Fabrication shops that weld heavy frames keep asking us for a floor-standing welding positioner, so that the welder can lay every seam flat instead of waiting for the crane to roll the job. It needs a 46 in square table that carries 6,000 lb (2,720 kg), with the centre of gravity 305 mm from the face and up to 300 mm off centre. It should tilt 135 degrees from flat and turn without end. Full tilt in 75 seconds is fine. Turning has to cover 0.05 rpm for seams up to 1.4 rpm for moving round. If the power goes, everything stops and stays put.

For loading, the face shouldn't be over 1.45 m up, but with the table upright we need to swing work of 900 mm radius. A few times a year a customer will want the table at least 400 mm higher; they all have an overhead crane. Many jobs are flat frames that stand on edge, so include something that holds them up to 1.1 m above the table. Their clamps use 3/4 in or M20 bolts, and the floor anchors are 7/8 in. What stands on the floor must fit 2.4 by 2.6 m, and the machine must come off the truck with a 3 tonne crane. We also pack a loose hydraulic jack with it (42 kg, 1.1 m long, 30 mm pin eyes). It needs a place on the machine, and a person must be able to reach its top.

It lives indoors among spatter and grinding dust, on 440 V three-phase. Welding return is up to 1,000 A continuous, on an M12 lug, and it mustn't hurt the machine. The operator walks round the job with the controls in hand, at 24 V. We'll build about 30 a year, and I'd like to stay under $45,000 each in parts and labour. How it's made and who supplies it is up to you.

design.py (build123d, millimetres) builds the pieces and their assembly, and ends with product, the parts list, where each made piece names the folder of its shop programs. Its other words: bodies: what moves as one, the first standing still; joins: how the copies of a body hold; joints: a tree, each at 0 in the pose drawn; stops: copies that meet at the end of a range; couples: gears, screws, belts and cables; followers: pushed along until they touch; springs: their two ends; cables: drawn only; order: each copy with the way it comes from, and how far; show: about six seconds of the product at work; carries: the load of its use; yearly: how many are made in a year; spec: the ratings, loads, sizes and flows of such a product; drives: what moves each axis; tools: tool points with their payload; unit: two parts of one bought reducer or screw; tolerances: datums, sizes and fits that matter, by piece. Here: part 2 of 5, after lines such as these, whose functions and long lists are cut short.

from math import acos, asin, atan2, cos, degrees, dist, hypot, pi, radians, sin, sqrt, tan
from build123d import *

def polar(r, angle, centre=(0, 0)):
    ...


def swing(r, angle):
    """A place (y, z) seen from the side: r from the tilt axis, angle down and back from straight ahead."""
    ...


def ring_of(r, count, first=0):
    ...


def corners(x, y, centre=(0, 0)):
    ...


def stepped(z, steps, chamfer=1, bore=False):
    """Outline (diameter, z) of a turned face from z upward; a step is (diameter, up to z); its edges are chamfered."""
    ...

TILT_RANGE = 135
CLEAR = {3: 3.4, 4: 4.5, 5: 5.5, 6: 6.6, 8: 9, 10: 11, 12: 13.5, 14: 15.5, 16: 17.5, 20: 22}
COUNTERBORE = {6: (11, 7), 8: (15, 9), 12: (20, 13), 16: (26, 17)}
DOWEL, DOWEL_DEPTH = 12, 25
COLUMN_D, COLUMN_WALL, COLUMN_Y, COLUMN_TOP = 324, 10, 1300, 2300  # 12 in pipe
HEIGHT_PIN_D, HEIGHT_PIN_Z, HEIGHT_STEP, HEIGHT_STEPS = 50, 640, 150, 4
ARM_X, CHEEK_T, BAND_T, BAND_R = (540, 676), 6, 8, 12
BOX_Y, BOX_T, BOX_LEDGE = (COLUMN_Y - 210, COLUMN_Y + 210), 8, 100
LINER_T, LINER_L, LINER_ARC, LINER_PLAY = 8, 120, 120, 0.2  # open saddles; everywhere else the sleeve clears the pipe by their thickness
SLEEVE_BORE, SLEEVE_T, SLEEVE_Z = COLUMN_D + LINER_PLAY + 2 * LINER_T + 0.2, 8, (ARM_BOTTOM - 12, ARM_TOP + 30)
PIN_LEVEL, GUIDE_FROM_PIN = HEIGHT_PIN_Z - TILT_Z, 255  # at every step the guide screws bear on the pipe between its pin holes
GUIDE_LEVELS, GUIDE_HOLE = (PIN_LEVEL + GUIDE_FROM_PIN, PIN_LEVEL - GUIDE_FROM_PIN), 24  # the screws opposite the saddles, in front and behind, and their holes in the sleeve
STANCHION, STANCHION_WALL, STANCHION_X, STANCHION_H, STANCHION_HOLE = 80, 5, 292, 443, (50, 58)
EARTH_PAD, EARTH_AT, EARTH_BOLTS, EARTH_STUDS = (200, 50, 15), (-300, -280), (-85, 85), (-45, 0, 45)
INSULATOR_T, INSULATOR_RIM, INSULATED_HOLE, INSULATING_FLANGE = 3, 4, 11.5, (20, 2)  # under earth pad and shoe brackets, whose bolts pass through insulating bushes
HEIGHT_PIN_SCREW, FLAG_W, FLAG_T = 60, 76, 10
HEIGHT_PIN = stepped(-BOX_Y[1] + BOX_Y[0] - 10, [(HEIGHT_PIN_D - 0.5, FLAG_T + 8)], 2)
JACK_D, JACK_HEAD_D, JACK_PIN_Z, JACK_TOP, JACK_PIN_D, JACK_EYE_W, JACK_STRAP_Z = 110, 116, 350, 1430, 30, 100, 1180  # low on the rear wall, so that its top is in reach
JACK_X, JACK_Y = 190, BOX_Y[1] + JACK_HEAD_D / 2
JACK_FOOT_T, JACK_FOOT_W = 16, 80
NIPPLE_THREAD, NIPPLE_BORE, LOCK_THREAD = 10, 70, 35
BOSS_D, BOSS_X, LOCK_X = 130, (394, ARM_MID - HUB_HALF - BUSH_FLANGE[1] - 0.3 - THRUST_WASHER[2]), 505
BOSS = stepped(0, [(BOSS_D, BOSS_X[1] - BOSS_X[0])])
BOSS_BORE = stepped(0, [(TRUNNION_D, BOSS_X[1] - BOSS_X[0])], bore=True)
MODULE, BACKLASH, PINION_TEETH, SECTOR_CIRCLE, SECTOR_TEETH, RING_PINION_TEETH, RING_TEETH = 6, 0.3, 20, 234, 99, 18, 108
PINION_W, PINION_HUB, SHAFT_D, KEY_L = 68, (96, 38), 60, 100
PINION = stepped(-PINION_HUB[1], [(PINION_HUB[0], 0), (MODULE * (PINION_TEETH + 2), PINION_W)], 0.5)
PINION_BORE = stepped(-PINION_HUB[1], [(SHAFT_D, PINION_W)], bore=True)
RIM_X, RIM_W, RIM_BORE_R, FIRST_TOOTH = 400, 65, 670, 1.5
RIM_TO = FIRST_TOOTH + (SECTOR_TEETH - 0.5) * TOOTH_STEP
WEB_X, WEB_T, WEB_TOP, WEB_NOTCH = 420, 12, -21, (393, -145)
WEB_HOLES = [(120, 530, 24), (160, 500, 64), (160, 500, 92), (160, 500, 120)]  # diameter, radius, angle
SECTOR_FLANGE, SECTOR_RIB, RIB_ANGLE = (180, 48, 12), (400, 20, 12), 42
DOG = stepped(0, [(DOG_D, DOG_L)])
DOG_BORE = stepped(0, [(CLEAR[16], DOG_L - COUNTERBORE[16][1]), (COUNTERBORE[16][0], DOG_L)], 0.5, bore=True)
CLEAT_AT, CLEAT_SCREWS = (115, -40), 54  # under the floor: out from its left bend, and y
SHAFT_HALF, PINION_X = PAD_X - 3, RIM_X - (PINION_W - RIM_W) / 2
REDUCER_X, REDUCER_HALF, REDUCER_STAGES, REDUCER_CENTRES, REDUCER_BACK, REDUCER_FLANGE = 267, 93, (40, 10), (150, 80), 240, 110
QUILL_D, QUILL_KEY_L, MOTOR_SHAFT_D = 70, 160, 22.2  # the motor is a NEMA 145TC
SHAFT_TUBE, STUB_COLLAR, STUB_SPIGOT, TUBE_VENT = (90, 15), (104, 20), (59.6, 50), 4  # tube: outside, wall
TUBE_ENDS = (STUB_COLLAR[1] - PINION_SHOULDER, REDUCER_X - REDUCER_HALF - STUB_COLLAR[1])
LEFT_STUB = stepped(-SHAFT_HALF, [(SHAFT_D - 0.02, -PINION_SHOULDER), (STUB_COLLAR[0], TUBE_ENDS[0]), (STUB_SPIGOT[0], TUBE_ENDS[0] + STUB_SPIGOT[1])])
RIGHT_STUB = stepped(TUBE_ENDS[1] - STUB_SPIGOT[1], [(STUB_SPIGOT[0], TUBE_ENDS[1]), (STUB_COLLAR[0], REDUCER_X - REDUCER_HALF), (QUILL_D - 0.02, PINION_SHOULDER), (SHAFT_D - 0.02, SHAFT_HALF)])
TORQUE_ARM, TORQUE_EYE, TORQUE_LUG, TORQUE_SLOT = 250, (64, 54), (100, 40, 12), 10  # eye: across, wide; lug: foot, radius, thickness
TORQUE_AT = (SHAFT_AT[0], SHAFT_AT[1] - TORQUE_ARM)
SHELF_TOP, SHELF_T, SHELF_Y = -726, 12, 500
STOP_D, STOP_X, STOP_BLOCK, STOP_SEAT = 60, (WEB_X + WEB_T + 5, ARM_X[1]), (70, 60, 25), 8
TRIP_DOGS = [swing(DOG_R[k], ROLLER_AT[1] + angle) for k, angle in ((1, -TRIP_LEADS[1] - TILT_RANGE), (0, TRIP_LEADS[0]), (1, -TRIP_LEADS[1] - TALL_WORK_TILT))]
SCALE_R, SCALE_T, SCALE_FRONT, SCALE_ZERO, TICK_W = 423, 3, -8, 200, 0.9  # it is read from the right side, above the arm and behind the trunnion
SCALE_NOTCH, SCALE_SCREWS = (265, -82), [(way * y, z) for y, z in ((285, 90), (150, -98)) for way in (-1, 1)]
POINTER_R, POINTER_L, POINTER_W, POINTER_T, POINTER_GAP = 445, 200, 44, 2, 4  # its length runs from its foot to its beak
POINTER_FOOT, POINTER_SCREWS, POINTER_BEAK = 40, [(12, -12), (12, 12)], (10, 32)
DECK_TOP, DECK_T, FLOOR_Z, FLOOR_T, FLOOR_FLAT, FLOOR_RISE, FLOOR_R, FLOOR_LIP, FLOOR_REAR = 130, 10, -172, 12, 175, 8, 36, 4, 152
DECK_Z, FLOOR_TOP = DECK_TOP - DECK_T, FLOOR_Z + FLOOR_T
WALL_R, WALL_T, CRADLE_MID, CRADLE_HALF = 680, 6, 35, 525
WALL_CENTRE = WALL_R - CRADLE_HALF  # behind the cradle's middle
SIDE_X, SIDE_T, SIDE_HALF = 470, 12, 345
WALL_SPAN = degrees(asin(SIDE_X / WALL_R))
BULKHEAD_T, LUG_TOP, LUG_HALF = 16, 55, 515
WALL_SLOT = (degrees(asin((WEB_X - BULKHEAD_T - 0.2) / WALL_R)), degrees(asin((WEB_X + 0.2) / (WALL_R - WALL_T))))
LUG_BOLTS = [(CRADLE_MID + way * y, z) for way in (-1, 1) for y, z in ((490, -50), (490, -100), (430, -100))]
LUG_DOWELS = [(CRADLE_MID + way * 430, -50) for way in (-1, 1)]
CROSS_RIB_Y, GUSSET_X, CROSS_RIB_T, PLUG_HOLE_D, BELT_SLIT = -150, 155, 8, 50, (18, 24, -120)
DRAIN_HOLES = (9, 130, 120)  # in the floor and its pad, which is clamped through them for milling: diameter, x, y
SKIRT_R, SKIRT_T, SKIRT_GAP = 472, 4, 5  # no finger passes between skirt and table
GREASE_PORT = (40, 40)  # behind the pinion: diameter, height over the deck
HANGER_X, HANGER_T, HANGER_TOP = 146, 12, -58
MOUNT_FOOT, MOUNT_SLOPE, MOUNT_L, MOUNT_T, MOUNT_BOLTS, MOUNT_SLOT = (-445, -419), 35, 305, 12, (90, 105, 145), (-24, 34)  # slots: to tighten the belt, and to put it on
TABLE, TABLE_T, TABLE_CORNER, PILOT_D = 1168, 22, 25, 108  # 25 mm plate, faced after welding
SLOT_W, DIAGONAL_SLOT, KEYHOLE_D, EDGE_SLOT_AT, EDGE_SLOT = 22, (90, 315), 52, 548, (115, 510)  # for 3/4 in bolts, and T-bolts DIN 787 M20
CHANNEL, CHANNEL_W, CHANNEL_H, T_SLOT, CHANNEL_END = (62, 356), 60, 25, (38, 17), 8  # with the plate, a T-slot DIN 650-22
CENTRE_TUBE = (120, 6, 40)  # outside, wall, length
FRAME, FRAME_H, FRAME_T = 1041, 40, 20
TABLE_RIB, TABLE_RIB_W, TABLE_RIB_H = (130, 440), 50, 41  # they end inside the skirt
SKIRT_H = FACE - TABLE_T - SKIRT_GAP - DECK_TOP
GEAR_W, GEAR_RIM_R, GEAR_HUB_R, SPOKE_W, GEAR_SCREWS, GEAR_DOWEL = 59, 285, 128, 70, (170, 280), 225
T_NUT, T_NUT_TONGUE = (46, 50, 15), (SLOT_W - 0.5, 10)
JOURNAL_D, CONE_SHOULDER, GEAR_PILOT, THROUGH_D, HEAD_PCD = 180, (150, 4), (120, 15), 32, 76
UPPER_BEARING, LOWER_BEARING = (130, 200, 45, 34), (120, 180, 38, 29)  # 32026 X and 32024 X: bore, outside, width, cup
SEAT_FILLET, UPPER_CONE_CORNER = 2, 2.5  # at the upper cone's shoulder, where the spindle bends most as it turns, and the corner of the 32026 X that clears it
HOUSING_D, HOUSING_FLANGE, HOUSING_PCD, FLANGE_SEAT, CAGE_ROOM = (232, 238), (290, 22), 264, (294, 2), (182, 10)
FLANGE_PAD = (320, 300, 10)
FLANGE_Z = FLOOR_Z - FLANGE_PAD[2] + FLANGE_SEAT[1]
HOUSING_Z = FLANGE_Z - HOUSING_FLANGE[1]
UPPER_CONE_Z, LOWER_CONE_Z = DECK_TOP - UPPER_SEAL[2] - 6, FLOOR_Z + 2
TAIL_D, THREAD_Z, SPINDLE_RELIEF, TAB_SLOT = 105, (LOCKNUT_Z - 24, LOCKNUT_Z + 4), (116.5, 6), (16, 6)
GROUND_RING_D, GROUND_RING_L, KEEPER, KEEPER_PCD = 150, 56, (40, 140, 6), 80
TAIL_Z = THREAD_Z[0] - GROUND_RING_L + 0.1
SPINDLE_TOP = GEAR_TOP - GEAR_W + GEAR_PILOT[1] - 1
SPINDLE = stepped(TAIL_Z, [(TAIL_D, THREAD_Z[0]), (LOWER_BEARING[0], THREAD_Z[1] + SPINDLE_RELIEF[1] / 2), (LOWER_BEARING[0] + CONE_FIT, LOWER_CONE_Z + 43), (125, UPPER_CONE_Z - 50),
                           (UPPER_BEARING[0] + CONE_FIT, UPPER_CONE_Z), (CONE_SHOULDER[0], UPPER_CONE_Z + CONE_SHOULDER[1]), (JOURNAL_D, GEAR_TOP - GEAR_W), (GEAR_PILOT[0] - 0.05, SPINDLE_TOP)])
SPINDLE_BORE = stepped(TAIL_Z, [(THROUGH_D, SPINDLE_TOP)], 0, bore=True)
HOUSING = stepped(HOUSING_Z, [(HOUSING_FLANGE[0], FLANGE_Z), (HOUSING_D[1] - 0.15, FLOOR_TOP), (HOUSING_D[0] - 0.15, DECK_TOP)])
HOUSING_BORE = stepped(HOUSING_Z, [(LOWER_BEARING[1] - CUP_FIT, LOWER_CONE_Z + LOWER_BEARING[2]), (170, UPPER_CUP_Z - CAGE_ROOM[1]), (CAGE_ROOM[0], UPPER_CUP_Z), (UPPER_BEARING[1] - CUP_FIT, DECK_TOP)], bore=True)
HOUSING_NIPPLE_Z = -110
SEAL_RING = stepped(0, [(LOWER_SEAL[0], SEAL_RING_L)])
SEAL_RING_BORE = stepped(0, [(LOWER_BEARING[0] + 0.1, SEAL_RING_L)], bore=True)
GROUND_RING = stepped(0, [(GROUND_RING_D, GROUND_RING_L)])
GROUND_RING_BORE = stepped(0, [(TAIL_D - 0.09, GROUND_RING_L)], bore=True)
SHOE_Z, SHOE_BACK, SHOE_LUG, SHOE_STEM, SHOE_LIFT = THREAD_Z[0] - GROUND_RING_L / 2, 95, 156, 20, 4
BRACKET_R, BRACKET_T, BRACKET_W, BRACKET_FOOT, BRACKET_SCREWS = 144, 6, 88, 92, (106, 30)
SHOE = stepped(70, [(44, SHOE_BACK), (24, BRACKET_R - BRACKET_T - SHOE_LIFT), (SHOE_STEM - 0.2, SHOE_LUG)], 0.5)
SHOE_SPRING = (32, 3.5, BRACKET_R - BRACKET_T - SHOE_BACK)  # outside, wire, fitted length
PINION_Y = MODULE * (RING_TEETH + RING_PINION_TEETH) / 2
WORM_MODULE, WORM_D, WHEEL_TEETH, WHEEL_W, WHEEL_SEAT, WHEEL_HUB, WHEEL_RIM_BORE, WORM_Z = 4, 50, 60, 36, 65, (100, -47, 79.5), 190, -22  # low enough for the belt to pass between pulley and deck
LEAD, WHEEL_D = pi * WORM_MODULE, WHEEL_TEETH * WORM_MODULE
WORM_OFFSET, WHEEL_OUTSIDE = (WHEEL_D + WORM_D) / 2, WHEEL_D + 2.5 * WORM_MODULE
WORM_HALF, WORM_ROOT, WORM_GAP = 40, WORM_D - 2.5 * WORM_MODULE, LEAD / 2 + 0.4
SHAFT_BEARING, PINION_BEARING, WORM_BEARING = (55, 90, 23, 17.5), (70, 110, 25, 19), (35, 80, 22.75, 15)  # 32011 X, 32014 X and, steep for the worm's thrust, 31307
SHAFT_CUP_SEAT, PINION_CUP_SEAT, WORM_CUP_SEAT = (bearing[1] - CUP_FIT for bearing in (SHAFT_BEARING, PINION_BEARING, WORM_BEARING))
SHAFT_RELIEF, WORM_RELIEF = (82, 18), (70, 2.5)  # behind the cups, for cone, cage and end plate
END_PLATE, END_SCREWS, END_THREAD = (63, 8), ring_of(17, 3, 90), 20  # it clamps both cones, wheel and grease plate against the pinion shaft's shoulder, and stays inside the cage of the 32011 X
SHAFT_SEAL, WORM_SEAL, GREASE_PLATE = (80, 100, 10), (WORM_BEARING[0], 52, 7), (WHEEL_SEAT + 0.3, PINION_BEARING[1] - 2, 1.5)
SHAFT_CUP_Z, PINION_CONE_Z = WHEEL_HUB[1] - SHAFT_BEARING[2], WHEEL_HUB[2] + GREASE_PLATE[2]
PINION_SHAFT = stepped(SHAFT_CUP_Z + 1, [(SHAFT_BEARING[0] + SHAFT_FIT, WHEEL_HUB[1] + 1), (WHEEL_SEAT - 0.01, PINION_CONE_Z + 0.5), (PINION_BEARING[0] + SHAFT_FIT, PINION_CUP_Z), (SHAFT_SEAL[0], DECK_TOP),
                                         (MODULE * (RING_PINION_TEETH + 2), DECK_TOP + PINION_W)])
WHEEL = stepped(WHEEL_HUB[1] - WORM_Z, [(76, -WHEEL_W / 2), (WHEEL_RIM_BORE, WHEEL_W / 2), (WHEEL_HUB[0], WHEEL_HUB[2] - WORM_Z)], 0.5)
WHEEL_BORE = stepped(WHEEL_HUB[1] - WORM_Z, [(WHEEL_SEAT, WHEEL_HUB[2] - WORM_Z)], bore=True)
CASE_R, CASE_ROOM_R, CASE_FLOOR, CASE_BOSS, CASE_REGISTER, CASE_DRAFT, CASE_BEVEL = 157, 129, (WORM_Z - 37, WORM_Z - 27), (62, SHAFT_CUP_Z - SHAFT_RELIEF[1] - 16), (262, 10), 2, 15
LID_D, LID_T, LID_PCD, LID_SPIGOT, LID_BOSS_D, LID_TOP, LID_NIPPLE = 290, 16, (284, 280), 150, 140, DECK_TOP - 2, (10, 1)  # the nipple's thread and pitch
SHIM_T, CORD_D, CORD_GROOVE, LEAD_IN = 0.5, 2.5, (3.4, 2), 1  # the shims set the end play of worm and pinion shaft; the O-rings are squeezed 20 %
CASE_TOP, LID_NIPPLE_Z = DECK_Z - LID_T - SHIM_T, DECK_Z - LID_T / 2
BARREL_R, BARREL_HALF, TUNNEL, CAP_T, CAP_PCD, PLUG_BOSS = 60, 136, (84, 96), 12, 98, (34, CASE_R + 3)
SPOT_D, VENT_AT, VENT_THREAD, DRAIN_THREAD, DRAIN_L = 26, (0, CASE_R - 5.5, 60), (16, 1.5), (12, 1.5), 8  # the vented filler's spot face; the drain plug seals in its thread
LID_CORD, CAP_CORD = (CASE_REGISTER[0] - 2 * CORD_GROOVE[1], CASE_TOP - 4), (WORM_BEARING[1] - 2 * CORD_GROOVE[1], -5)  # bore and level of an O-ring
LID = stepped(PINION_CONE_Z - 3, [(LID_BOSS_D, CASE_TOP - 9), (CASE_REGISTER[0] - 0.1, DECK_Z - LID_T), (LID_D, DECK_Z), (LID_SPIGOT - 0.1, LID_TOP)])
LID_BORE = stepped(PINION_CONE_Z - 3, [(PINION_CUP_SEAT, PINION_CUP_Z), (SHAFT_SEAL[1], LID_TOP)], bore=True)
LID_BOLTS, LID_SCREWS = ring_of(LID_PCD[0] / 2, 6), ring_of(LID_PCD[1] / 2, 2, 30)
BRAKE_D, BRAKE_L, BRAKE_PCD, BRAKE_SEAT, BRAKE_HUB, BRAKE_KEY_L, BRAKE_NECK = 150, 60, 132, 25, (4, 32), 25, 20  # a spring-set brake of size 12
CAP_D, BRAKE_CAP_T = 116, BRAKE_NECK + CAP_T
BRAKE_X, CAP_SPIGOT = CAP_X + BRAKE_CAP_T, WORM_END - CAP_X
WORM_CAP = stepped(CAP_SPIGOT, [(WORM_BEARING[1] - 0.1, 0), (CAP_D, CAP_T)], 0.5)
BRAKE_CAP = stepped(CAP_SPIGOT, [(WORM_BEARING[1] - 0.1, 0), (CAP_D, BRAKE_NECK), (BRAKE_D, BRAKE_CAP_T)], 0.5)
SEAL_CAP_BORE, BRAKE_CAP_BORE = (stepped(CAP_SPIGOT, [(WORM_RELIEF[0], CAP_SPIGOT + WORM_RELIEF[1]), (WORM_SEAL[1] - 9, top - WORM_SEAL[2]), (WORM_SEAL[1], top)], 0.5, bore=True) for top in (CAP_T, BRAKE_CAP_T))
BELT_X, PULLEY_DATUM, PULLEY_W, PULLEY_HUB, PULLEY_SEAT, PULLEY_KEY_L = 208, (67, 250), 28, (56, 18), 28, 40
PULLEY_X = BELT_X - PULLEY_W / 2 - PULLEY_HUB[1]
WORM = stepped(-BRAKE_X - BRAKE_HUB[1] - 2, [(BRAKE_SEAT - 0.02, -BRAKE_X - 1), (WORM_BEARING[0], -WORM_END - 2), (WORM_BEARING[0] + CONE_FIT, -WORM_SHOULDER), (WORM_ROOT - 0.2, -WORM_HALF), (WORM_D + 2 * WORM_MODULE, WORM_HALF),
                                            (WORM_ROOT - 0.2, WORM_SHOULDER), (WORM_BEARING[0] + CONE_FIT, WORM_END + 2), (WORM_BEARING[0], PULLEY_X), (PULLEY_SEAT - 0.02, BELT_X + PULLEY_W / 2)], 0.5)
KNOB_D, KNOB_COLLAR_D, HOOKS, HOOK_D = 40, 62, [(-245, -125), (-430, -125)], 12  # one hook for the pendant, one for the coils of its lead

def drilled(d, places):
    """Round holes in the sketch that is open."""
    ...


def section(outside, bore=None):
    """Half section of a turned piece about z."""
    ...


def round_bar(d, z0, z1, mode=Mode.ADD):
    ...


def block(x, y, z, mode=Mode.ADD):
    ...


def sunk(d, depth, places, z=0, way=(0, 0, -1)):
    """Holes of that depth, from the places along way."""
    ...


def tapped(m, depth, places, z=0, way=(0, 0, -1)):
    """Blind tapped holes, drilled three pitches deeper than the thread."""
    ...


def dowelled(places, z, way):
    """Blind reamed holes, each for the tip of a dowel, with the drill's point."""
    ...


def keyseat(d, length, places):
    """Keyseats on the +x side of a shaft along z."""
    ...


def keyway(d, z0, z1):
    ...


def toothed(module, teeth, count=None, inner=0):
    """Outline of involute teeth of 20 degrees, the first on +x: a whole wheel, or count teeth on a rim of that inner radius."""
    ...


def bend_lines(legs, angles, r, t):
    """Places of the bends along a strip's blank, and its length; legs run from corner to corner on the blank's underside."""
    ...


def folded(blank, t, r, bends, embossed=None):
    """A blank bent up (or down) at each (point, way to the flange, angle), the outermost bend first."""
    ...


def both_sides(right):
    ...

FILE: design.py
def make_box_bottom():
    with BuildPart() as bottom:
        with BuildSketch():
            Rectangle(2 * ARM_X[0], BOX_Y[1] - BOX_Y[0])
            drilled(SLEEVE_BORE + 2 * SLEEVE_T + 0.4, [(0, 0)])
        extrude(amount=BOX_T)
    return bottom.part


def make_sleeve():  # rolled, with a welded seam
    with BuildPart() as sleeve:
        with BuildSketch():
            Circle(SLEEVE_BORE / 2 + SLEEVE_T)
            Circle(SLEEVE_BORE / 2, mode=Mode.SUBTRACT)
        extrude(amount=SLEEVE_Z[1] - SLEEVE_Z[0])
        sunk(HEIGHT_PIN_D, 2 * COLUMN_D, [(0, -COLUMN_D, PIN_LEVEL - SLEEVE_Z[0])], way=(0, 1, 0))
        for way, z in zip((-1, 1), GUIDE_LEVELS):
            sunk(GUIDE_HOLE, COLUMN_D, [(0, 0, z - SLEEVE_Z[0])], way=(0, way, 0))
    return sleeve.part


def make_sleeve_liner():  # the overhung chassis leans on two saddles, behind at the top and in front at the bottom; a screw opposite each takes up the play
    with BuildPart() as liner:
        with BuildSketch():
            Circle((COLUMN_D + LINER_PLAY) / 2 + LINER_T)
            Circle((COLUMN_D + LINER_PLAY) / 2, mode=Mode.SUBTRACT)
            Polygon((0, 0), *[polar(COLUMN_D, 90 + k * LINER_ARC / 2) for k in (-1, 0, 1)], align=None, mode=Mode.INTERSECT)
        extrude(amount=LINER_L)
    return liner.part


def make_height_pin():
    with BuildPart() as pin:
        revolve(section(HEIGHT_PIN), Axis.Z)
    return pin.part


def make_pin_flag():  # keeps the height pin in
    with BuildPart() as flag:
        with BuildSketch():
            with Locations((HEIGHT_PIN_SCREW / 3, 0)):
                SlotCenterToCenter(2 * HEIGHT_PIN_SCREW / 3, FLAG_W)
            drilled(HEIGHT_PIN_D - 0.2, [(0, 0)])
            drilled(CLEAR[8], [(HEIGHT_PIN_SCREW, 0)])
        extrude(amount=FLAG_T)
    return flag.part


def make_drive_shelf():  # ties the arms together, and takes the reducer's torque arm
    with BuildPart() as shelf:
        with BuildSketch():
            Polygon((ARM_X[0], SHELF_Y), (ARM_X[0], BOX_Y[0]), (-ARM_X[0], BOX_Y[0]), (-ARM_X[0], SHELF_Y), align=None)
            for x, y, size in ((-315, 830, (330, 400)), (20, 645, (240, 150)), (175, 1000, (550, 80))):
                with Locations((x, y)):
                    RectangleRounded(*size, 30, mode=Mode.SUBTRACT)
        extrude(amount=SHELF_T)
    return shelf.part


def make_torque_lug():  # its slot lets the reducer find its own height on the cross shaft
    (foot, r, t), drop = TORQUE_LUG, TORQUE_AT[1] - SHELF_TOP
    with BuildPart() as lug:
        with BuildSketch():
            Polygon(*both_sides([(foot / 2, -drop), (r, 0)]), align=None)
            Circle(r)
            SlotCenterToCenter(TORQUE_SLOT, CLEAR[20], rotation=90, mode=Mode.SUBTRACT)
        extrude(amount=t)
    return lug.part


def make_stanchion():
    with BuildPart() as post:
        with BuildSketch():
            RectangleRounded(STANCHION, STANCHION, 2 * STANCHION_WALL)
            RectangleRounded(STANCHION - 2 * STANCHION_WALL, STANCHION - 2 * STANCHION_WALL, STANCHION_WALL, mode=Mode.SUBTRACT)
        extrude(amount=STANCHION_H)
        sunk(STANCHION_HOLE[0], STANCHION / 2, [(0, -STANCHION / 2, STANCHION_H - STANCHION_HOLE[1])], way=(0, 1, 0))
    return post.part


def make_stanchion_cap():
    with BuildPart() as cap:
        with BuildSketch():
            RectangleRounded(STANCHION, STANCHION, 2 * STANCHION_WALL)
        extrude(amount=STANCHION_WALL)
    return cap.part


def make_jack_foot():
    with BuildPart() as foot:
        with BuildSketch():
            drop = JACK_Y - BOX_Y[1]
            with Locations((0, -drop / 2)):
                Rectangle(JACK_FOOT_W, drop)
            Circle(JACK_FOOT_W / 2)
            Circle(JACK_PIN_D / 2 + 0.15, mode=Mode.SUBTRACT)
        extrude(amount=JACK_FOOT_T)
    return foot.part


JACK_SPAN = JACK_EYE_W + 1 + 2 * JACK_FOOT_T
JACK_PIN = stepped(-JACK_SPAN - 22, [(16, -JACK_SPAN - 0.2), (JACK_PIN_D - 0.1, 0), (42, 8)])
JACK_PIN_RELIEF = (13, 4)


def make_jack_pin():
    with BuildPart() as pin:
        revolve(section(JACK_PIN), Axis.Z)
        add(relief(*JACK_PIN_RELIEF, -JACK_SPAN - 0.2 - JACK_PIN_RELIEF[1], 16), mode=Mode.SUBTRACT)
    return pin.part


def relief(d, width, z, outside):
    """A groove round a shaft, from z up."""
    with BuildPart() as groove:
        revolve(section([(outside + 1, z), (outside + 1, z + width)], [(d, z), (d, z + width)]), Axis.Z)
    return groove.part


def make_earth_pad():  # takes both shoes' cables and the welder's return
    with BuildPart() as pad:
        with BuildSketch():
            Rectangle(*EARTH_PAD[:2])
            drilled(INSULATED_HOLE, [(x, 0) for x in EARTH_BOLTS])
            drilled(12, [(x, 0) for x in EARTH_STUDS])
        extrude(amount=EARTH_PAD[2])
    return pad.part


PAD_INSULATOR = ([size + 2 * INSULATOR_RIM for size in EARTH_PAD[:2]], [(x, 0) for x in EARTH_BOLTS])  # size and holes


def insulator(size, holes):
    with BuildPart() as plate:
        with BuildSketch():
            Rectangle(*size)
            drilled(INSULATED_HOLE, holes)
        extrude(amount=INSULATOR_T)
    return plate.part


def make_pad_insulator():
    return insulator(*PAD_INSULATOR)


HOOK = (42, 18, 10)  # out from the wall, radius of the bend, straight rise


def make_pendant_hook():
    with BuildPart() as hook:
        with BuildLine():
            FilletPolyline((0, -BOX_T, 0), (0, HOOK[0] + HOOK[1], 0), (0, HOOK[0] + HOOK[1], HOOK[1] + HOOK[2]), radius=HOOK[1])
        with BuildSketch(Plane.XZ.offset(BOX_T)):
            Circle(HOOK_D / 2)
        sweep()
    return hook.part


def pointer_blank():  # cranked over to the scale, it rises clear of the arm and its lifting lug
    crank, half, (base, beak) = ARM_X[0] - SIDE_X - SIDE_T - SCALE_T - POINTER_GAP - POINTER_T, POINTER_W / 2, POINTER_BEAK
    (first, second), mark = bend_lines([POINTER_FOOT, crank, POINTER_L - POINTER_FOOT], [90, -90], POINTER_T, POINTER_T)
    with BuildSketch() as blank:
        Polygon((0, -half), (second + half, -half), (second + 2 * half, 0), (mark - base, 0), (mark, -beak), (mark + base, 0), (mark + base, half), (0, half), align=None)
        drilled(CLEAR[6], POINTER_SCREWS)
    return blank.sketch, POINTER_T, POINTER_T, [((second, 0), (1, 0), -90), ((first, 0), (1, 0), 90)]


def make_pointer():
    with BuildPart() as pointer:
        add(folded(*pointer_blank()))
    return pointer.part


# Tilt gearing

PINION_KEYS = [way * (PINION_X + (PINION_W - PINION_HUB[1]) / 2) for way in (-1, 1)]


def make_cross_shaft():  # a stout tube between two welded stubs, so that both sectors carry
    outside, wall = SHAFT_TUBE
    with BuildPart() as tube:
        round_bar(outside, *TUBE_ENDS)
        round_bar(outside - 2 * wall, *TUBE_ENDS, Mode.SUBTRACT)
        sunk(TUBE_VENT, 2 * wall, [(outside / 2, 0, 0)], way=(-1, 0, 0))
    return tube.part


def make_left_stub():
    with BuildPart() as stub:
        revolve(section(LEFT_STUB), Axis.Z)
        extrude(keyseat(SHAFT_D, KEY_L, PINION_KEYS[:1]), amount=20, mode=Mode.SUBTRACT)
    return stub.part


def make_right_stub():  # carries the reducer too
    with BuildPart() as stub:
        revolve(section(RIGHT_STUB), Axis.Z)
        extrude(keyseat(SHAFT_D, KEY_L, PINION_KEYS[1:]), amount=20, mode=Mode.SUBTRACT)
        extrude(keyseat(QUILL_D, QUILL_KEY_L, [REDUCER_X]), amount=20, mode=Mode.SUBTRACT)
    return stub.part


def make_pinion():
    with BuildPart() as pinion:
        revolve(section(PINION, PINION_BORE), Axis.Z)
        extrude(toothed(MODULE, PINION_TEETH), amount=2 * PINION_W, both=True, mode=Mode.INTERSECT)
        keyway(SHAFT_D, -PINION_HUB[1], PINION_W)
        sunk(8, PINION_HUB[0] / 2, [(PINION_HUB[0] / 2, 0, -PINION_HUB[1] / 2)], way=(-1, 0, 0))
    return pinion.part


def make_sector_rim():  # hobbed about the trunnions' centre once it is welded to its web
    with BuildPart() as rim:
        extrude(toothed(MODULE, SECTOR_CIRCLE, SECTOR_TEETH, inner=RIM_BORE_R), amount=RIM_W)
    return rim.part


def make_sector_web():
    r = RIM_BORE_R - 0.2
    front, rear = (-sqrt(r * r - WEB_TOP**2), WEB_TOP), swing(r, RIM_TO)
    notch = [CRADLE_MID + way * WEB_NOTCH[0] for way in (-1, 1)]
    with BuildPart() as web:
        with BuildSketch():
            with BuildLine():
                ThreePointArc(front, (0, -r), rear)
                Polyline(rear, (CRADLE_MID + LUG_HALF + 5, WEB_TOP), (notch[1], WEB_TOP), (notch[1], WEB_NOTCH[1]), (notch[0], WEB_NOTCH[1]), (notch[0], WEB_TOP), front)
            make_face()
            for d, radius, angle in WEB_HOLES:
                drilled(d, [swing(radius, angle)])
            drilled(CLEAR[16], LUG_BOLTS + TRIP_DOGS)
            drilled(DOWEL, LUG_DOWELS)
        extrude(amount=WEB_T)
    return web.part


def make_sector_flange():
    with BuildPart() as flange:
        Box(*SECTOR_FLANGE)
    return flange.part


def make_sector_rib():
    with BuildPart() as rib:
        Box(*SECTOR_RIB)
    return rib.part


def make_stop_block():  # welded on a sector's web; its hollow face meets the stop bar
    with BuildPart() as stop:
        with BuildSketch():
            with Locations((STOP_D / 2 - STOP_SEAT, 0)):
                Rectangle(*STOP_BLOCK[:2], align=(Align.MIN, Align.CENTER))
            Circle(STOP_D / 2, mode=Mode.SUBTRACT)
        extrude(amount=STOP_BLOCK[2])
    return stop.part


def make_dog():  # trips a limit switch
    with BuildPart() as dog:
        revolve(section(DOG, DOG_BORE), Axis.Z)
    return dog.part


TICKS = [(SCALE_ZERO - a, 30 if a % 45 == 0 else 20 if a % 15 == 0 else 12) for a in range(0, TILT_RANGE + 1, 5)]


def scale_outline():
    tip, tail = swing(SCALE_R, SCALE_FRONT), swing(SCALE_R, SCALE_ZERO + 3)
    with BuildSketch() as outline:
        with BuildLine():
            ThreePointArc(tip, (0, -SCALE_R), tail)
            Polyline(tail, *both_sides([(SCALE_NOTCH[0], DECK_Z), SCALE_NOTCH]), (CRADLE_MID - SIDE_HALF, DECK_Z), tip)
        make_face()
        with Locations((0, -225)):
            SlotOverall(400, 150, mode=Mode.SUBTRACT)
        drilled(CLEAR[6], SCALE_SCREWS)
    return outline.sketch


def make_tilt_scale():  # a tick every 5 degrees, filled with white
    with BuildPart() as scale:
        extrude(scale_outline(), amount=SCALE_T)
        with BuildSketch(Plane.XY.offset(SCALE_T)):
            for angle, length in TICKS:
                with Locations(swing(SCALE_R - 3 - length / 2, angle)):
                    Rectangle(length, TICK_W, rotation=angle)
        extrude(amount=-0.3, mode=Mode.SUBTRACT)
    return scale.part


# Cradle: S355 plate, MIG fillet welds; its bores, the bosses' faces and their lock holes are cut after welding


def floor_level(x):
    """Height of the floor's top, which rises toward the sides."""
    return FLOOR_TOP + max(0, abs(x) - FLOOR_FLAT) * tan(radians(FLOOR_RISE))


def bow(x, r=WALL_R):
    """How far the wall's face of radius r lies from the cradle's middle."""
    return sqrt(r * r - x * x) - WALL_CENTRE


DECK_BOLTS = [(x, PINION_Y + y) for x, y in LID_BOLTS]


def make_deck():
    x = SIDE_X + SIDE_T
    with BuildPart() as deck:
        with BuildSketch():
            with BuildLine():
                for way in (-1, 1):
                    ThreePointArc(*[(s, CRADLE_MID + way * bow(s)) for s in (-x, 0, x)])
                    Line(*[(way * x, CRADLE_MID + s * bow(x)) for s in (-1, 1)])
            make_face()
            drilled(HOUSING_D[0], [(0, 0)])
            drilled(LID_SPIGOT, [(0, PINION_Y)])
            drilled(CLEAR[10], DECK_BOLTS)
        extrude(amount=DECK_T)
    return deck.part


HOUSING_BOLTS, FLOOR_DRAINS = ring_of(HOUSING_PCD / 2, 6, 30), corners(*DRAIN_HOLES[1:])
FLOOR_CORNER = FLOOR_FLAT + FLOOR_T * tan(radians(FLOOR_RISE / 2))
FLOOR_WING = (SIDE_X + SIDE_T - 4 - FLOOR_FLAT) / cos(radians(FLOOR_RISE)) + FLOOR_CORNER - FLOOR_FLAT
(FLOOR_BEND,), FLOOR_HALF = bend_lines([FLOOR_CORNER, FLOOR_WING], [FLOOR_RISE], FLOOR_R, FLOOR_T)
WING_CLEAT = Location(Plane((-FLOOR_CORNER, 0, 0), x_dir=(0, 1, 0), z_dir=(-sin(radians(FLOOR_RISE)), 0, -cos(radians(FLOOR_RISE))))) * Pos(CLEAT_AT[1], -CLEAT_AT[0])
CLEAT_HOLES = [(FLOOR_WING - FLOOR_HALF - CLEAT_AT[0] + way * CLEAT_SCREWS, CLEAT_AT[1]) for way in (-1, 1)]  # in the blank


def floor_blank():
    r, line, half = WALL_R + FLOOR_LIP, FLOOR_BEND, FLOOR_HALF
    edge, slit = lambda x: (x, CRADLE_MID - bow(x, r)), (BELT_X + BELT_SLIT[1], BELT_X - BELT_SLIT[0])
    with BuildSketch() as blank:
        with BuildLine():
            level = edge(line)[1]
            ThreePointArc((3 - line, level), edge(0), (line - 3, level))
            for way in (-1, 1):
                Line((way * (line - 3), level), (way * (line + 3), level))
                ThreePointArc((way * (line + 3), level), edge(way * (line + half) / 2), edge(way * half))
            Polyline(edge(half), (half, FLOOR_REAR), (slit[0], FLOOR_REAR), *[(x, BELT_SLIT[2]) for x in slit], (slit[1], FLOOR_REAR), (-half, FLOOR_REAR), edge(-half))
        make_face()
        drilled(HOUSING_D[1] + 4, [(0, 0)])
        drilled(12, HOUSING_BOLTS)
        drilled(DRAIN_HOLES[0], FLOOR_DRAINS)
        drilled(8, CLEAT_HOLES)
    return blank.sketch, FLOOR_T, FLOOR_R, [((way * line, 0), (way, 0), FLOOR_RISE) for way in (-1, 1)]


def make_floor():  # open at the rear for the worm case, and slit for the belt
    with BuildPart() as floor:
        add(folded(*floor_blank()))
    return floor.part


def make_flange_pad():  # under the floor; it is bored and faced for the spindle housing once the cradle is welded
    with BuildPart() as pad:
        with BuildSketch():
            RectangleRounded(*FLANGE_PAD[:2], 15)
            drilled(HOUSING_D[1], [(0, 0)])
            drilled(12, HOUSING_BOLTS)
            drilled(DRAIN_HOLES[0], FLOOR_DRAINS)
        extrude(amount=FLANGE_PAD[2])
        sunk(*FLANGE_SEAT, [(0, 0)], FLANGE_PAD[2])
    return pad.part


def make_cradle_wall():  # rolled; the bulkheads' lugs pass through its slots, and it sits on them
    with BuildPart() as wall:
        with BuildSketch(Plane.XY.offset(FLOOR_TOP)):
            Circle(WALL_R)
            Circle(WALL_R - WALL_T, mode=Mode.SUBTRACT)
            Polygon((0, 0), *[polar(2 * WALL_R, -90 + way * WALL_SPAN) for way in (-1, 1)], align=None, mode=Mode.INTERSECT)
        extrude(amount=DECK_Z - FLOOR_TOP)
        with BuildSketch(Plane.XZ):
            Polygon(*both_sides([(WALL_R, FLOOR_Z), (WALL_R, floor_level(WALL_R) + 0.2), (FLOOR_FLAT, FLOOR_TOP + 0.2)]), align=None)
        extrude(amount=WALL_R + 1, mode=Mode.SUBTRACT)
        with BuildSketch(Plane.XY.offset(FLOOR_Z)):
            for way in (-1, 1):
                Polygon((0, 0), *[polar(2 * WALL_R, -90 + way * a) for a in WALL_SLOT], align=None)
        extrude(amount=LUG_TOP - FLOOR_Z, mode=Mode.SUBTRACT)
    return wall.part


def service_holes(x):
    """Openings of the rear wall, for the oil level plug, and for the filler and the lid's grease nipple."""
    with BuildSketch() as openings:
        with Locations((x, WORM_Z)):
            Circle(PLUG_HOLE_D / 2)
        SlotCenterPoint((x, DECK_Z), (x, VENT_AT[2]), PLUG_HOLE_D)
    return openings.sketch


def make_rear_wall():
    with BuildPart() as wall:
        add(make_cradle_wall())
        extrude(Plane.XZ.offset(WALL_R - 3 * WALL_T) * service_holes(0), amount=4 * WALL_T, mode=Mode.SUBTRACT)
    return wall.part


def wall_blank(rear=False):
    """Either wall before it is rolled."""
    mean_r = WALL_R - WALL_T / 2
    run = lambda angle: mean_r * radians(WALL_SPAN + angle)
    foot = lambda angle: (run(angle), floor_level(mean_r * sin(radians(angle))) + 0.2)
    knee = degrees(asin(FLOOR_FLAT / mean_r))
    with BuildSketch() as blank:
        with BuildLine():
            for way in (-1, 1):
                for first, last in ((knee, WALL_SLOT[0]), (WALL_SLOT[1], WALL_SPAN)):
                    ThreePointArc(*[foot(way * angle) for angle in (first, (first + last) / 2, last)])
                Polyline(foot(way * WALL_SLOT[0]), *[(run(way * angle), LUG_TOP) for angle in WALL_SLOT], foot(way * WALL_SLOT[1]))
            Line(foot(-knee), foot(knee))
            Polyline(foot(-WALL_SPAN), (0, DECK_Z), (run(WALL_SPAN), DECK_Z), foot(WALL_SPAN))
        make_face()
        if rear:
            add(service_holes(run(0)), mode=Mode.SUBTRACT)
    return blank.sketch


def make_cross_rib():  # with the gussets, it takes the spindle's thrust to the bulkheads
    half = WEB_X - BULKHEAD_T
    with BuildPart() as rib:
        with BuildSketch():
            Polygon(*both_sides([(FLOOR_FLAT, FLOOR_TOP + 0.1), (half, floor_level(half) + 0.1), (half, DECK_Z)]), align=None)
            for way in (-1, 1):
                drilled(130, [(way * (GUSSET_X + half) / 2, 0)])
        extrude(amount=CROSS_RIB_T)
    return rib.part


def make_gusset():
    with BuildPart() as gusset:
        block((CROSS_RIB_Y, FLOOR_REAR), (FLOOR_TOP, DECK_Z), (0, CROSS_RIB_T))
    return gusset.part


def make_side_plate():
    with BuildPart() as plate:
        with BuildSketch():
            Polygon(*[(CRADLE_MID + y, z) for y, z in both_sides([(SIDE_HALF, floor_level(SIDE_X + SIDE_T - 4) + 0.1), (SIDE_HALF, DECK_Z)])], align=None)
            drilled(BOSS_D + 0.4, [(0, 0)])
            drilled(6, SCALE_SCREWS)
        extrude(amount=SIDE_T)
    return plate.part


def make_bulkhead():  # its ends are the lugs that carry a sector
    inside = bow(WEB_X, WALL_R - WALL_T) - 0.3
    half = [(LUG_HALF, floor_level(WEB_X) + 0.1), (LUG_HALF, 0), (inside + 30, LUG_TOP), (inside, LUG_TOP), (inside, DECK_Z)]
    with BuildPart() as plate:
        with BuildSketch():
            Polygon(*[(CRADLE_MID + y, z) for y, z in both_sides(half)], align=None)
            drilled(BOSS_D + 0.4, [(0, 0)])
            drilled(130, [(-240, 0), (250, 0)])
            drilled(16, LUG_BOLTS)
            drilled(DOWEL, LUG_DOWELS)
        extrude(amount=BULKHEAD_T)
    return plate.part


def make_trunnion_boss():
    with BuildPart() as boss:
        revolve(section(BOSS, BOSS_BORE), Axis.Z)
        for d, depth in ((CLEAR[12], BOSS_D / 2), COUNTERBORE[12]):  # for the screw that locks the pin
            sunk(d, depth, [(BOSS_D / 2, 0, LOCK_X - BOSS_X[0])], way=(-1, 0, 0))
    return boss.part


def make_skirt():  # with the closed slots and the centre tube, it keeps spatter off the ring gear
    with BuildPart() as skirt:
        with BuildSketch():
            Circle(SKIRT_R)
            Circle(SKIRT_R - SKIRT_T, mode=Mode.SUBTRACT)
        extrude(amount=SKIRT_H)
        sunk(GREASE_PORT[0], 3 * SKIRT_T, [(0, SKIRT_R, GREASE_PORT[1])], way=(0, -1, 0))
    return skirt.part


def on_mount(s, up=0):
    """A place (y, z) s along the motor plate from its lower edge, up from its top."""
    return polar(up, MOUNT_SLOPE + 90, polar(s, MOUNT_SLOPE, MOUNT_FOOT))


def make_hanger():
    wall, lip = CRADLE_MID - bow(HANGER_X), CRADLE_MID - bow(HANGER_X, WALL_R + FLOOR_LIP) - 1
    rear = on_mount(MOUNT_L, -MOUNT_T)
    with BuildPart() as hanger:
        with BuildSketch():
            Polygon((wall, HANGER_TOP), (wall - 22, HANGER_TOP - 14), (wall - 26, FLOOR_Z), on_mount(0, 22), on_mount(0, -MOUNT_T), rear, (rear[0], FLOOR_Z), (lip, FLOOR_Z), (lip, FLOOR_TOP + 2), (wall, FLOOR_TOP + 2), align=None)
        extrude(amount=HANGER_T)
    return hanger.part


MOTOR_BOLTS = corners(*MOUNT_BOLTS[:2], (0, MOUNT_BOLTS[2]))


def make_motor_plate():  # the slots tension the belt
    with BuildPart() as plate:
        with BuildSketch():
            Rectangle(2 * HANGER_X, MOUNT_L, align=(Align.CENTER, Align.MIN))
            with Locations(*[(x, y + sum(MOUNT_SLOT) / 2) for x, y in MOTOR_BOLTS]):
                SlotCenterToCenter(MOUNT_SLOT[1] - MOUNT_SLOT[0], CLEAR[12], rotation=90, mode=Mode.SUBTRACT)
        extrude(amount=MOUNT_T)
    return plate.part


# Table


def make_table_plate():
    with BuildPart() as plate:
        with BuildSketch():
            RectangleRounded(TABLE, TABLE, TABLE_CORNER)
            Circle(PILOT_D / 2, mode=Mode.SUBTRACT)
            with PolarLocations(sum(DIAGONAL_SLOT) / 2, 4, 45):
                SlotCenterToCenter(DIAGONAL_SLOT[1] - DIAGONAL_SLOT[0], SLOT_W, mode=Mode.SUBTRACT)
            drilled(KEYHOLE_D, ring_of(DIAGONAL_SLOT[1], 4, 45))
            with PolarLocations(EDGE_SLOT_AT, 4):
                with GridLocations(0, sum(EDGE_SLOT), 1, 2):
                    SlotCenterToCenter(EDGE_SLOT[1] - EDGE_SLOT[0], SLOT_W, rotation=90, mode=Mode.SUBTRACT)
        extrude(amount=TABLE_T)
    return plate.part


def make_frame_bar():  # mitred
    with BuildPart() as bar:
        with BuildSketch():
            Polygon(*both_sides([(FRAME / 2 - FRAME_T, -FRAME_T / 2), (FRAME / 2, FRAME_T / 2)]), align=None)
        extrude(amount=FRAME_H)
    return bar.part

def make_table_rib():
    with BuildPart() as rib:
        block(TABLE_RIB, (-TABLE_RIB_W / 2, TABLE_RIB_W / 2), (0, TABLE_RIB_H))
        sunk(16, TABLE_RIB_H, [(r, 0) for r in GEAR_SCREWS], TABLE_RIB_H)
        dowelled([(GEAR_DOWEL, 0)], 0, (0, 0, 1))
    return rib.part


T_SLOT_ENDS = (CHANNEL[0] + CHANNEL_END + T_SLOT[0] / 2, CHANNEL[1] - CHANNEL_END - T_SLOT[0] / 2)


def make_slot_channel():  # shuts a diagonal slot from below, and carries and keys a bolt's head
    with BuildPart() as channel:
        block(CHANNEL, (-CHANNEL_W / 2, CHANNEL_W / 2), (-CHANNEL_H, 0))
        with BuildSketch():
            with Locations((sum(T_SLOT_ENDS) / 2, 0)):
                SlotCenterToCenter(T_SLOT_ENDS[1] - T_SLOT_ENDS[0], T_SLOT[0])
        extrude(amount=-T_SLOT[1], mode=Mode.SUBTRACT)
    return channel.part


def make_centre_tube():  # what falls into the pilot hole leaves through the spindle
    outside, wall, length = CENTRE_TUBE
    with BuildPart() as tube:
        round_bar(outside, 0, length)
        round_bar(outside - 2 * wall, 0, length, Mode.SUBTRACT)
    return tube.part


GEAR_HOLES, GEAR_DOWELS, HEAD_SCREWS = [p for r in GEAR_SCREWS for p in ring_of(r, 4)], ring_of(GEAR_DOWEL, 4), ring_of(HEAD_PCD / 2, 6, 30)


def gear_windows():
    with BuildSketch() as windows:
        Circle(GEAR_RIM_R)
        Circle(GEAR_HUB_R, mode=Mode.SUBTRACT)
        with PolarLocations(0, 2, angular_range=180):
            Rectangle(3 * GEAR_RIM_R, SPOKE_W, mode=Mode.SUBTRACT)
        fillet(windows.vertices(), 25)
    return windows.sketch


def make_ring_gear():  # its six screws are reached through the table's pilot hole, and table and gear lift off the spindle as one
    with BuildPart() as gear:
        with BuildSketch():
            add(toothed(MODULE, RING_TEETH))
            add(gear_windows(), mode=Mode.SUBTRACT)
            drilled(THROUGH_D, [(0, 0)])
            drilled(CLEAR[20], HEAD_SCREWS)
            drilled(CLEAR[16], GEAR_HOLES)
            drilled(DOWEL, GEAR_DOWELS)  # drilled and reamed on into the ribs, with the gear screwed to the table
        extrude(amount=GEAR_W)
        sunk(*COUNTERBORE[16], GEAR_HOLES, 0, (0, 0, 1))
        sunk(*GEAR_PILOT, [(0, 0)], 0, (0, 0, 1))
    return gear.part


def make_t_nut():
    with BuildPart() as nut:
        Box(*T_NUT, align=(Align.CENTER, Align.CENTER, Align.MAX))
        Box(T_NUT_TONGUE[0], T_NUT[1], T_NUT_TONGUE[1], align=(Align.CENTER, Align.CENTER, Align.MIN))
        sunk(16, T_NUT[2] + T_NUT_TONGUE[1], [(0, 0)], T_NUT_TONGUE[1])
    return nut.part


# Spindle and welding return

HEAD_THREAD, TAIL_SCREWS, TAIL_THREAD = 42, ring_of(KEEPER_PCD / 2, 4, 45), 13
TAB_SLOT_Z = (THREAD_Z[0] - TAB_SLOT[0] / 2, THREAD_Z[1] + 2)


def make_spindle():
    with BuildPart() as spindle:
        revolve(section(SPINDLE, SPINDLE_BORE), Axis.Z)
        fillet(spindle.edges().filter_by(GeomType.CIRCLE).filter_by_position(Axis.Z, UPPER_CONE_Z - 0.1, UPPER_CONE_Z + 0.1).sort_by(SortBy.RADIUS)[0], SEAT_FILLET)
        add(relief(*SPINDLE_RELIEF, THREAD_Z[1], LOWER_BEARING[0]), mode=Mode.SUBTRACT)
        with BuildSketch(Plane.YZ.offset(LOWER_BEARING[0] / 2 - TAB_SLOT[1])):
            with Locations((0, sum(TAB_SLOT_Z) / 2)):
                SlotCenterToCenter(TAB_SLOT_Z[1] - TAB_SLOT_Z[0], TAB_SLOT[0], rotation=90)
        extrude(amount=10, mode=Mode.SUBTRACT)
        tapped(20, HEAD_THREAD, HEAD_SCREWS, SPINDLE_TOP)
        tapped(6, TAIL_THREAD, TAIL_SCREWS, TAIL_Z, (0, 0, 1))
    return spindle.part


BRACKET_HOLES, BRACKET_THREAD, SHOE_THREAD = corners(*BRACKET_SCREWS), 16, 18


def make_spindle_housing():
    with BuildPart() as housing:
        revolve(section(HOUSING, HOUSING_BORE), Axis.Z)
        sunk(CLEAR[12], HOUSING_FLANGE[1], HOUSING_BOLTS, FLANGE_Z)
        tapped(8, BRACKET_THREAD, BRACKET_HOLES, HOUSING_Z, (0, 0, 1))
        sunk(8, NIPPLE_THREAD, [(0, HOUSING_D[0] / 2, HOUSING_NIPPLE_Z)], way=(0, -1, 0))
        sunk(6.8, 40, [(0, HOUSING_D[0] / 2, HOUSING_NIPPLE_Z)], way=(0, -1, 0))
    return housing.part


def make_seal_ring():
    with BuildPart() as ring:
        revolve(section(SEAL_RING, SEAL_RING_BORE), Axis.Z)
    return ring.part


def make_ground_ring():
    with BuildPart() as ring:
        revolve(section(GROUND_RING, GROUND_RING_BORE), Axis.Z)
    return ring.part


def make_ring_keeper():  # clamps the ground ring, whose press fit eases as the copper warms
    with BuildPart() as keeper:
        with BuildSketch():
            Circle(KEEPER[1] / 2)
            drilled(KEEPER[0], [(0, 0)])
            drilled(CLEAR[6], TAIL_SCREWS)
        extrude(amount=KEEPER[2])
    return keeper.part


def make_ground_shoe():  # 600 A, bedded to the ring
    with BuildPart() as shoe:
        revolve(section(SHOE), Axis.Z)
        tapped(12, SHOE_THREAD, [(0, 0)], SHOE_LUG)
        Cylinder(GROUND_RING_D / 2, GROUND_RING_L, rotation=(0, 90, 0), mode=Mode.SUBTRACT)
    return shoe.part


def shoe_bracket_blank():
    drop = HOUSING_Z - INSULATOR_T - SHOE_Z
    (line,), length = bend_lines([BRACKET_R - BRACKET_FOOT, drop + 24], [90], 8, BRACKET_T)
    with BuildSketch() as blank:
        with Locations((BRACKET_FOOT + length / 2, 0)):
            RectangleRounded(length, BRACKET_W, 6)
        drilled(INSULATED_HOLE, [(BRACKET_SCREWS[0], way * BRACKET_SCREWS[1]) for way in (-1, 1)])
        drilled(SHOE_STEM + 0.2, [(BRACKET_FOOT + length - 24, 0)])
    return blank.sketch, BRACKET_T, 8, [((BRACKET_FOOT + line, 0), (1, 0), 90)]


def make_shoe_bracket():
    with BuildPart() as bracket:
        add(folded(*shoe_bracket_blank()))
    return bracket.part


BRACKET_MID = (BRACKET_FOOT + BRACKET_R) / 2 - INSULATOR_RIM
SHOE_INSULATOR = ((BRACKET_R - BRACKET_FOOT, BRACKET_W + 2 * INSULATOR_RIM), [(BRACKET_SCREWS[0] - BRACKET_MID, way * BRACKET_SCREWS[1]) for way in (-1, 1)])


def make_shoe_insulator():
    return insulator(*SHOE_INSULATOR)


def make_shoe_spring():
    with BuildPart() as spring:
        round_bar(SHOE_SPRING[0], 0, SHOE_SPRING[2])
        round_bar(SHOE_SPRING[0] - 2 * SHOE_SPRING[1], 0, SHOE_SPRING[2], Mode.SUBTRACT)
    return spring.part


# Worm drive of the table

WHEEL_KEY_Z, PULLEY_KEY_X, BRAKE_KEY_X = sum(WHEEL_HUB[1:]) / 2, (PULLEY_X + BELT_X + PULLEY_W / 2) / 2, -BRAKE_X - sum(BRAKE_HUB) / 2


def make_pinion_shaft():  # in one piece with the pinion
    with BuildPart() as shaft:
        revolve(section(PINION_SHAFT), Axis.Z)
        extrude(toothed(MODULE, RING_PINION_TEETH), amount=2 * DECK_TOP, both=True, mode=Mode.INTERSECT)
        for turn in (0, 180):
            extrude(keyseat(WHEEL_SEAT, KEY_L, [WHEEL_KEY_Z]).rotate(Axis.Z, turn), amount=20, mode=Mode.SUBTRACT)
        tapped(8, END_THREAD, END_SCREWS, PINION_SHAFT[0][1], (0, 0, 1))
    return shaft.part


def make_end_plate():  # keeps the pinion shaft from moving toward the table
    with BuildPart() as plate:
        with BuildSketch():
            Circle(END_PLATE[0] / 2)
            drilled(CLEAR[8], END_SCREWS)
        extrude(amount=END_PLATE[1])
    return plate.part


def make_grease_plate():  # turns with the shaft, and keeps the grease in the upper bearing, which stands above the oil
    with BuildPart() as plate:
        with BuildSketch():
            Circle(GREASE_PLATE[1] / 2)
            drilled(GREASE_PLATE[0], [(0, 0)])
        extrude(amount=GREASE_PLATE[2])
    return plate.part


def tooth_gap(z):
    """The gap that a worm hob cuts on the wheel's +x side, z above its middle plane."""
    slope, spiral, pitch = tan(radians(20)), LEAD / 2 / pi, WHEEL_D / 2
    first, last = WORM_OFFSET - WHEEL_OUTSIDE / 2, sqrt((WORM_D / 2 + 1.5 * WORM_MODULE) ** 2 - z * z)

    def flank(u, way):
        """The wheel's point that the thread touches u from the worm's axis."""
        r, x = hypot(u, z), WORM_OFFSET - u
        along = spiral * atan2(z, u) + way * (LEAD / 4 - (r - WORM_D / 2) * slope)
        y = (x - pitch) / (-spiral * z / r / r - way * slope * u / r)
        return Vector(*polar(hypot(x, y), degrees(atan2(y, x) - (y - along) / pitch)), z)

    low, high = ([flank(first + (last - first) * k / 5, way) for k in range(6)] for way in (-1, 1))
    return Face(Wire([Edge.make_spline(low), Edge.make_line(low[-1], high[-1]), Edge.make_spline(high[::-1]), Edge.make_line(high[0], low[0])]))


def make_worm_wheel():  # throated; bought with its ground worm as a matched set, as the shop has no worm hob or thread grinder
    with BuildPart() as wheel:
        with BuildSketch(Plane.XZ):
            with Locations((WHEEL_RIM_BORE / 2, 0)):
                Rectangle((WHEEL_OUTSIDE - WHEEL_RIM_BORE) / 2, WHEEL_W, align=(Align.MIN, Align.CENTER))
            drilled(WORM_D - 2 * WORM_MODULE, [(WORM_OFFSET, 0)])
        revolve(axis=Axis.Z)
        gap = loft([tooth_gap((WHEEL_W / 2 + 1) * k / 3) for k in range(-3, 4)], mode=Mode.PRIVATE)
        with PolarLocations(0, WHEEL_TEETH, 180 / WHEEL_TEETH):
            add(gap, mode=Mode.SUBTRACT)
    return wheel.part


def make_wheel_hub():  # the steel centre on which the bronze rim is cast
    with BuildPart() as hub:
        revolve(section(WHEEL, WHEEL_BORE), Axis.Z)
        with PolarLocations(0, 2):
            keyway(WHEEL_SEAT, WHEEL[0][1], WHEEL[-1][1])
    return hub.part


def make_worm():  # single start, right hand; it locks itself only at rest, so it carries the brake
    turns = int(WORM_HALF / LEAD) + 2
    flank = lambda r: WORM_GAP / 2 + (r - WORM_D / 2) * tan(radians(20))
    with BuildPart() as worm:
        revolve(section(WORM), Axis.Z)
        with BuildSketch(Plane.XZ, mode=Mode.PRIVATE) as gap:
            Polygon(*[(r, way * flank(r)) for r, way in ((WORM_ROOT / 2, -1), (WORM_D / 2 + 5, -1), (WORM_D / 2 + 5, 1), (WORM_ROOT / 2, 1))], align=None)
        turn = sweep(gap.sketch, Edge.make_helix(LEAD, LEAD, WORM_D / 2), is_frenet=True, mode=Mode.PRIVATE)
        for k in range(1 - turns, turns - 1):
            add(Pos(0, 0, k * LEAD) * turn, mode=Mode.SUBTRACT)
        extrude(keyseat(PULLEY_SEAT, PULLEY_KEY_L, [PULLEY_KEY_X]), amount=20, mode=Mode.SUBTRACT)
        extrude(keyseat(BRAKE_SEAT, BRAKE_KEY_L, [BRAKE_KEY_X]), amount=20, mode=Mode.SUBTRACT)
    return worm.part


CAP_HOLES, CAP_THREAD, LID_THREADS, BRAKE_HOLES = ring_of(CAP_PCD / 2, 4, 45), 16, (24, 15), ring_of(BRAKE_PCD / 2, 3, 30)
BARREL = Location(Plane((0, -WORM_OFFSET, WORM_Z), x_dir=(0, 1, 0), z_dir=(1, 0, 0)))


def case_body(stock=0):
    """The outside of the worm case, with draft both ways from the worm's level, and stock on its machined faces."""
    drafted = lambda r, z: (r - abs(z - WORM_Z) * tan(radians(CASE_DRAFT)), z)
    with BuildPart() as body:
        with BuildSketch(Plane.XZ) as half:
            rounded = [drafted(CASE_R, CASE_FLOOR[0] + CASE_BEVEL), (CASE_ROOM_R, CASE_FLOOR[0]), drafted(CASE_BOSS[0] + 2, CASE_FLOOR[0]), drafted(CASE_BOSS[0], CASE_BOSS[1])]
            Polygon((0, CASE_TOP + stock), drafted(CASE_R, CASE_TOP + stock), (CASE_R, WORM_Z), *rounded, (0, CASE_BOSS[1]), align=None)
            fillet([half.vertices().sort_by_distance(p)[0] for p in rounded], 7)
        revolve(axis=Axis.Z)
        with BuildSketch(Plane.XZ.offset(WORM_OFFSET - BARREL_R - 5)):
            lean = (BARREL_R + 5) * tan(radians(CASE_DRAFT)) * bool(stock)
            end = BARREL_HALF + stock
            Polygon(*both_sides([(end, WORM_Z - BARREL_R - 5), (end + lean, WORM_Z), (end, WORM_Z + BARREL_R + 5)]), align=None)
        ends = extrude(amount=2 * BARREL_R + 10, mode=Mode.PRIVATE)
        add(ends & BARREL * Solid.make_cylinder(BARREL_R, 4 * BARREL_HALF, Plane.XY.offset(-2 * BARREL_HALF)))
        fillet(body.edges().filter_by(GeomType.BSPLINE), 3)
        with Locations(Location(Plane((0, 0, WORM_Z), z_dir=(0, 1, 0)))):  # for the oil level plug
            round_bar(PLUG_BOSS[0], CASE_ROOM_R, PLUG_BOSS[1] + stock)
    return body.part


def case_room(top, reach, bore):
    """The wheel's chamber up to top, and the worm's tunnel, which runs out to reach with that bore."""
    with BuildPart() as room:
        round_bar(2 * CASE_ROOM_R, CASE_FLOOR[1], top)
        fillet(room.edges().group_by(Axis.Z)[0], 4)
        with Locations(BARREL):
            round_bar(TUNNEL[0], -TUNNEL[1], TUNNEL[1])
            round_bar(bore, -reach, reach)
            block((0, WORM_OFFSET), (CASE_FLOOR[1] - WORM_Z, WORM_Z - CASE_FLOOR[1]), (-TUNNEL[1], TUNNEL[1]))
    return room.part


def make_worm_case():
    with BuildPart() as case:
        add(case_body())
        add(case_room(CASE_TOP, BARREL_HALF, WORM_CUP_SEAT), mode=Mode.SUBTRACT)
        sunk(*CASE_REGISTER, [(0, 0)], CASE_TOP)
        for d, mouth, way in ((CASE_REGISTER[0], (0, 0, CASE_TOP), (0, 0, -1)), *[(WORM_CUP_SEAT, (side * BARREL_HALF, -WORM_OFFSET, WORM_Z), (-side, 0, 0)) for side in (-1, 1)]):
            add(Solid.make_cone(d / 2 + LEAD_IN, d / 2 - LEAD_IN, 2 * LEAD_IN, Plane(mouth, z_dir=way)), mode=Mode.SUBTRACT)
        round_bar(SHAFT_CUP_SEAT, SHAFT_CUP_Z, CASE_FLOOR[1], Mode.SUBTRACT)
        sunk(*SHAFT_RELIEF, [(0, 0)], SHAFT_CUP_Z)
        tapped(10, LID_THREADS[0], LID_BOLTS, CASE_TOP)
        tapped(6, LID_THREADS[1], LID_SCREWS, CASE_TOP)
        for way in (-1, 1):
            tapped(8, CAP_THREAD, [(way * BARREL_HALF, y - WORM_OFFSET, z + WORM_Z) for y, z in CAP_HOLES], way=(-way, 0, 0))
        sunk(12, 40, [(0, PLUG_BOSS[1], WORM_Z)], way=(0, -1, 0))
        sunk(VENT_THREAD[0], 30, [VENT_AT], way=(0, -1, 0))
        sunk(SPOT_D, 10, [VENT_AT], way=(0, 1, 0))
        round_bar(DRAIN_THREAD[0], CASE_BOSS[1], SHAFT_CUP_Z, Mode.SUBTRACT)
    return case.part


def notches(width, places):
    """Screw holes that are open to the lid's rim."""
    with BuildSketch() as slots:
        for place in places:
            SlotCenterPoint(Vector(place) * 1.1, place, width)
    return slots.sketch


def cord_groove(d, z):
    return relief(d, CORD_GROOVE[0], z - CORD_GROOVE[0] / 2, d + 2 * CORD_GROOVE[1])


def make_lid_shim():
    with BuildPart() as shim:
        with BuildSketch():
            Circle(LID_D / 2)
            drilled(CASE_REGISTER[0] + 0.6, [(0, 0)])
            add(notches(CLEAR[10], LID_BOLTS) + notches(CLEAR[6], LID_SCREWS), mode=Mode.SUBTRACT)
        extrude(amount=SHIM_T)
    return shim.part


def make_cap_shim():
    with BuildPart() as shim:
        with BuildSketch():
            Circle(CAP_D / 2)
            drilled(WORM_BEARING[1] + 0.6, [(0, 0)])
            drilled(CLEAR[8], CAP_HOLES)
        extrude(amount=SHIM_T)
    return shim.part


def make_case_lid():  # clamped between deck and case; two screws keep it on while the drive is out
    with BuildPart() as lid:
        revolve(section(LID, LID_BORE), Axis.Z)
        add(cord_groove(*LID_CORD), mode=Mode.SUBTRACT)
        for width, depth, places in ((CLEAR[10], LID_T, LID_BOLTS), (CLEAR[6], LID_T, LID_SCREWS), (*COUNTERBORE[6], LID_SCREWS)):
            extrude(Pos(0, 0, DECK_Z) * notches(width, places), amount=depth, dir=(0, 0, -1), mode=Mode.SUBTRACT)
        for d, depth in ((LID_NIPPLE[0], NIPPLE_THREAD), (LID_NIPPLE[0] - LID_NIPPLE[1], LID_D / 2)):  # grease way, between bearing and seal
            sunk(d, depth, [(0, LID_D / 2, LID_NIPPLE_Z)], way=(0, -1, 0))
    return lid.part


def make_brake_cap():
    with BuildPart() as cap:
        revolve(section(BRAKE_CAP, BRAKE_CAP_BORE), Axis.Z)
        add(cord_groove(*CAP_CORD), mode=Mode.SUBTRACT)
        for d, depth in ((CLEAR[8], BRAKE_CAP_T), COUNTERBORE[8]):
            sunk(d, depth, CAP_HOLES, BRAKE_CAP_T)
        sunk(6, CAP_T, BRAKE_HOLES, BRAKE_CAP_T)
    return cap.part


def make_seal_cap():
    with BuildPart() as cap:
        revolve(section(WORM_CAP, SEAL_CAP_BORE), Axis.Z)
        add(cord_groove(*CAP_CORD), mode=Mode.SUBTRACT)
        sunk(CLEAR[8], CAP_T, CAP_HOLES, CAP_T)
    return cap.part
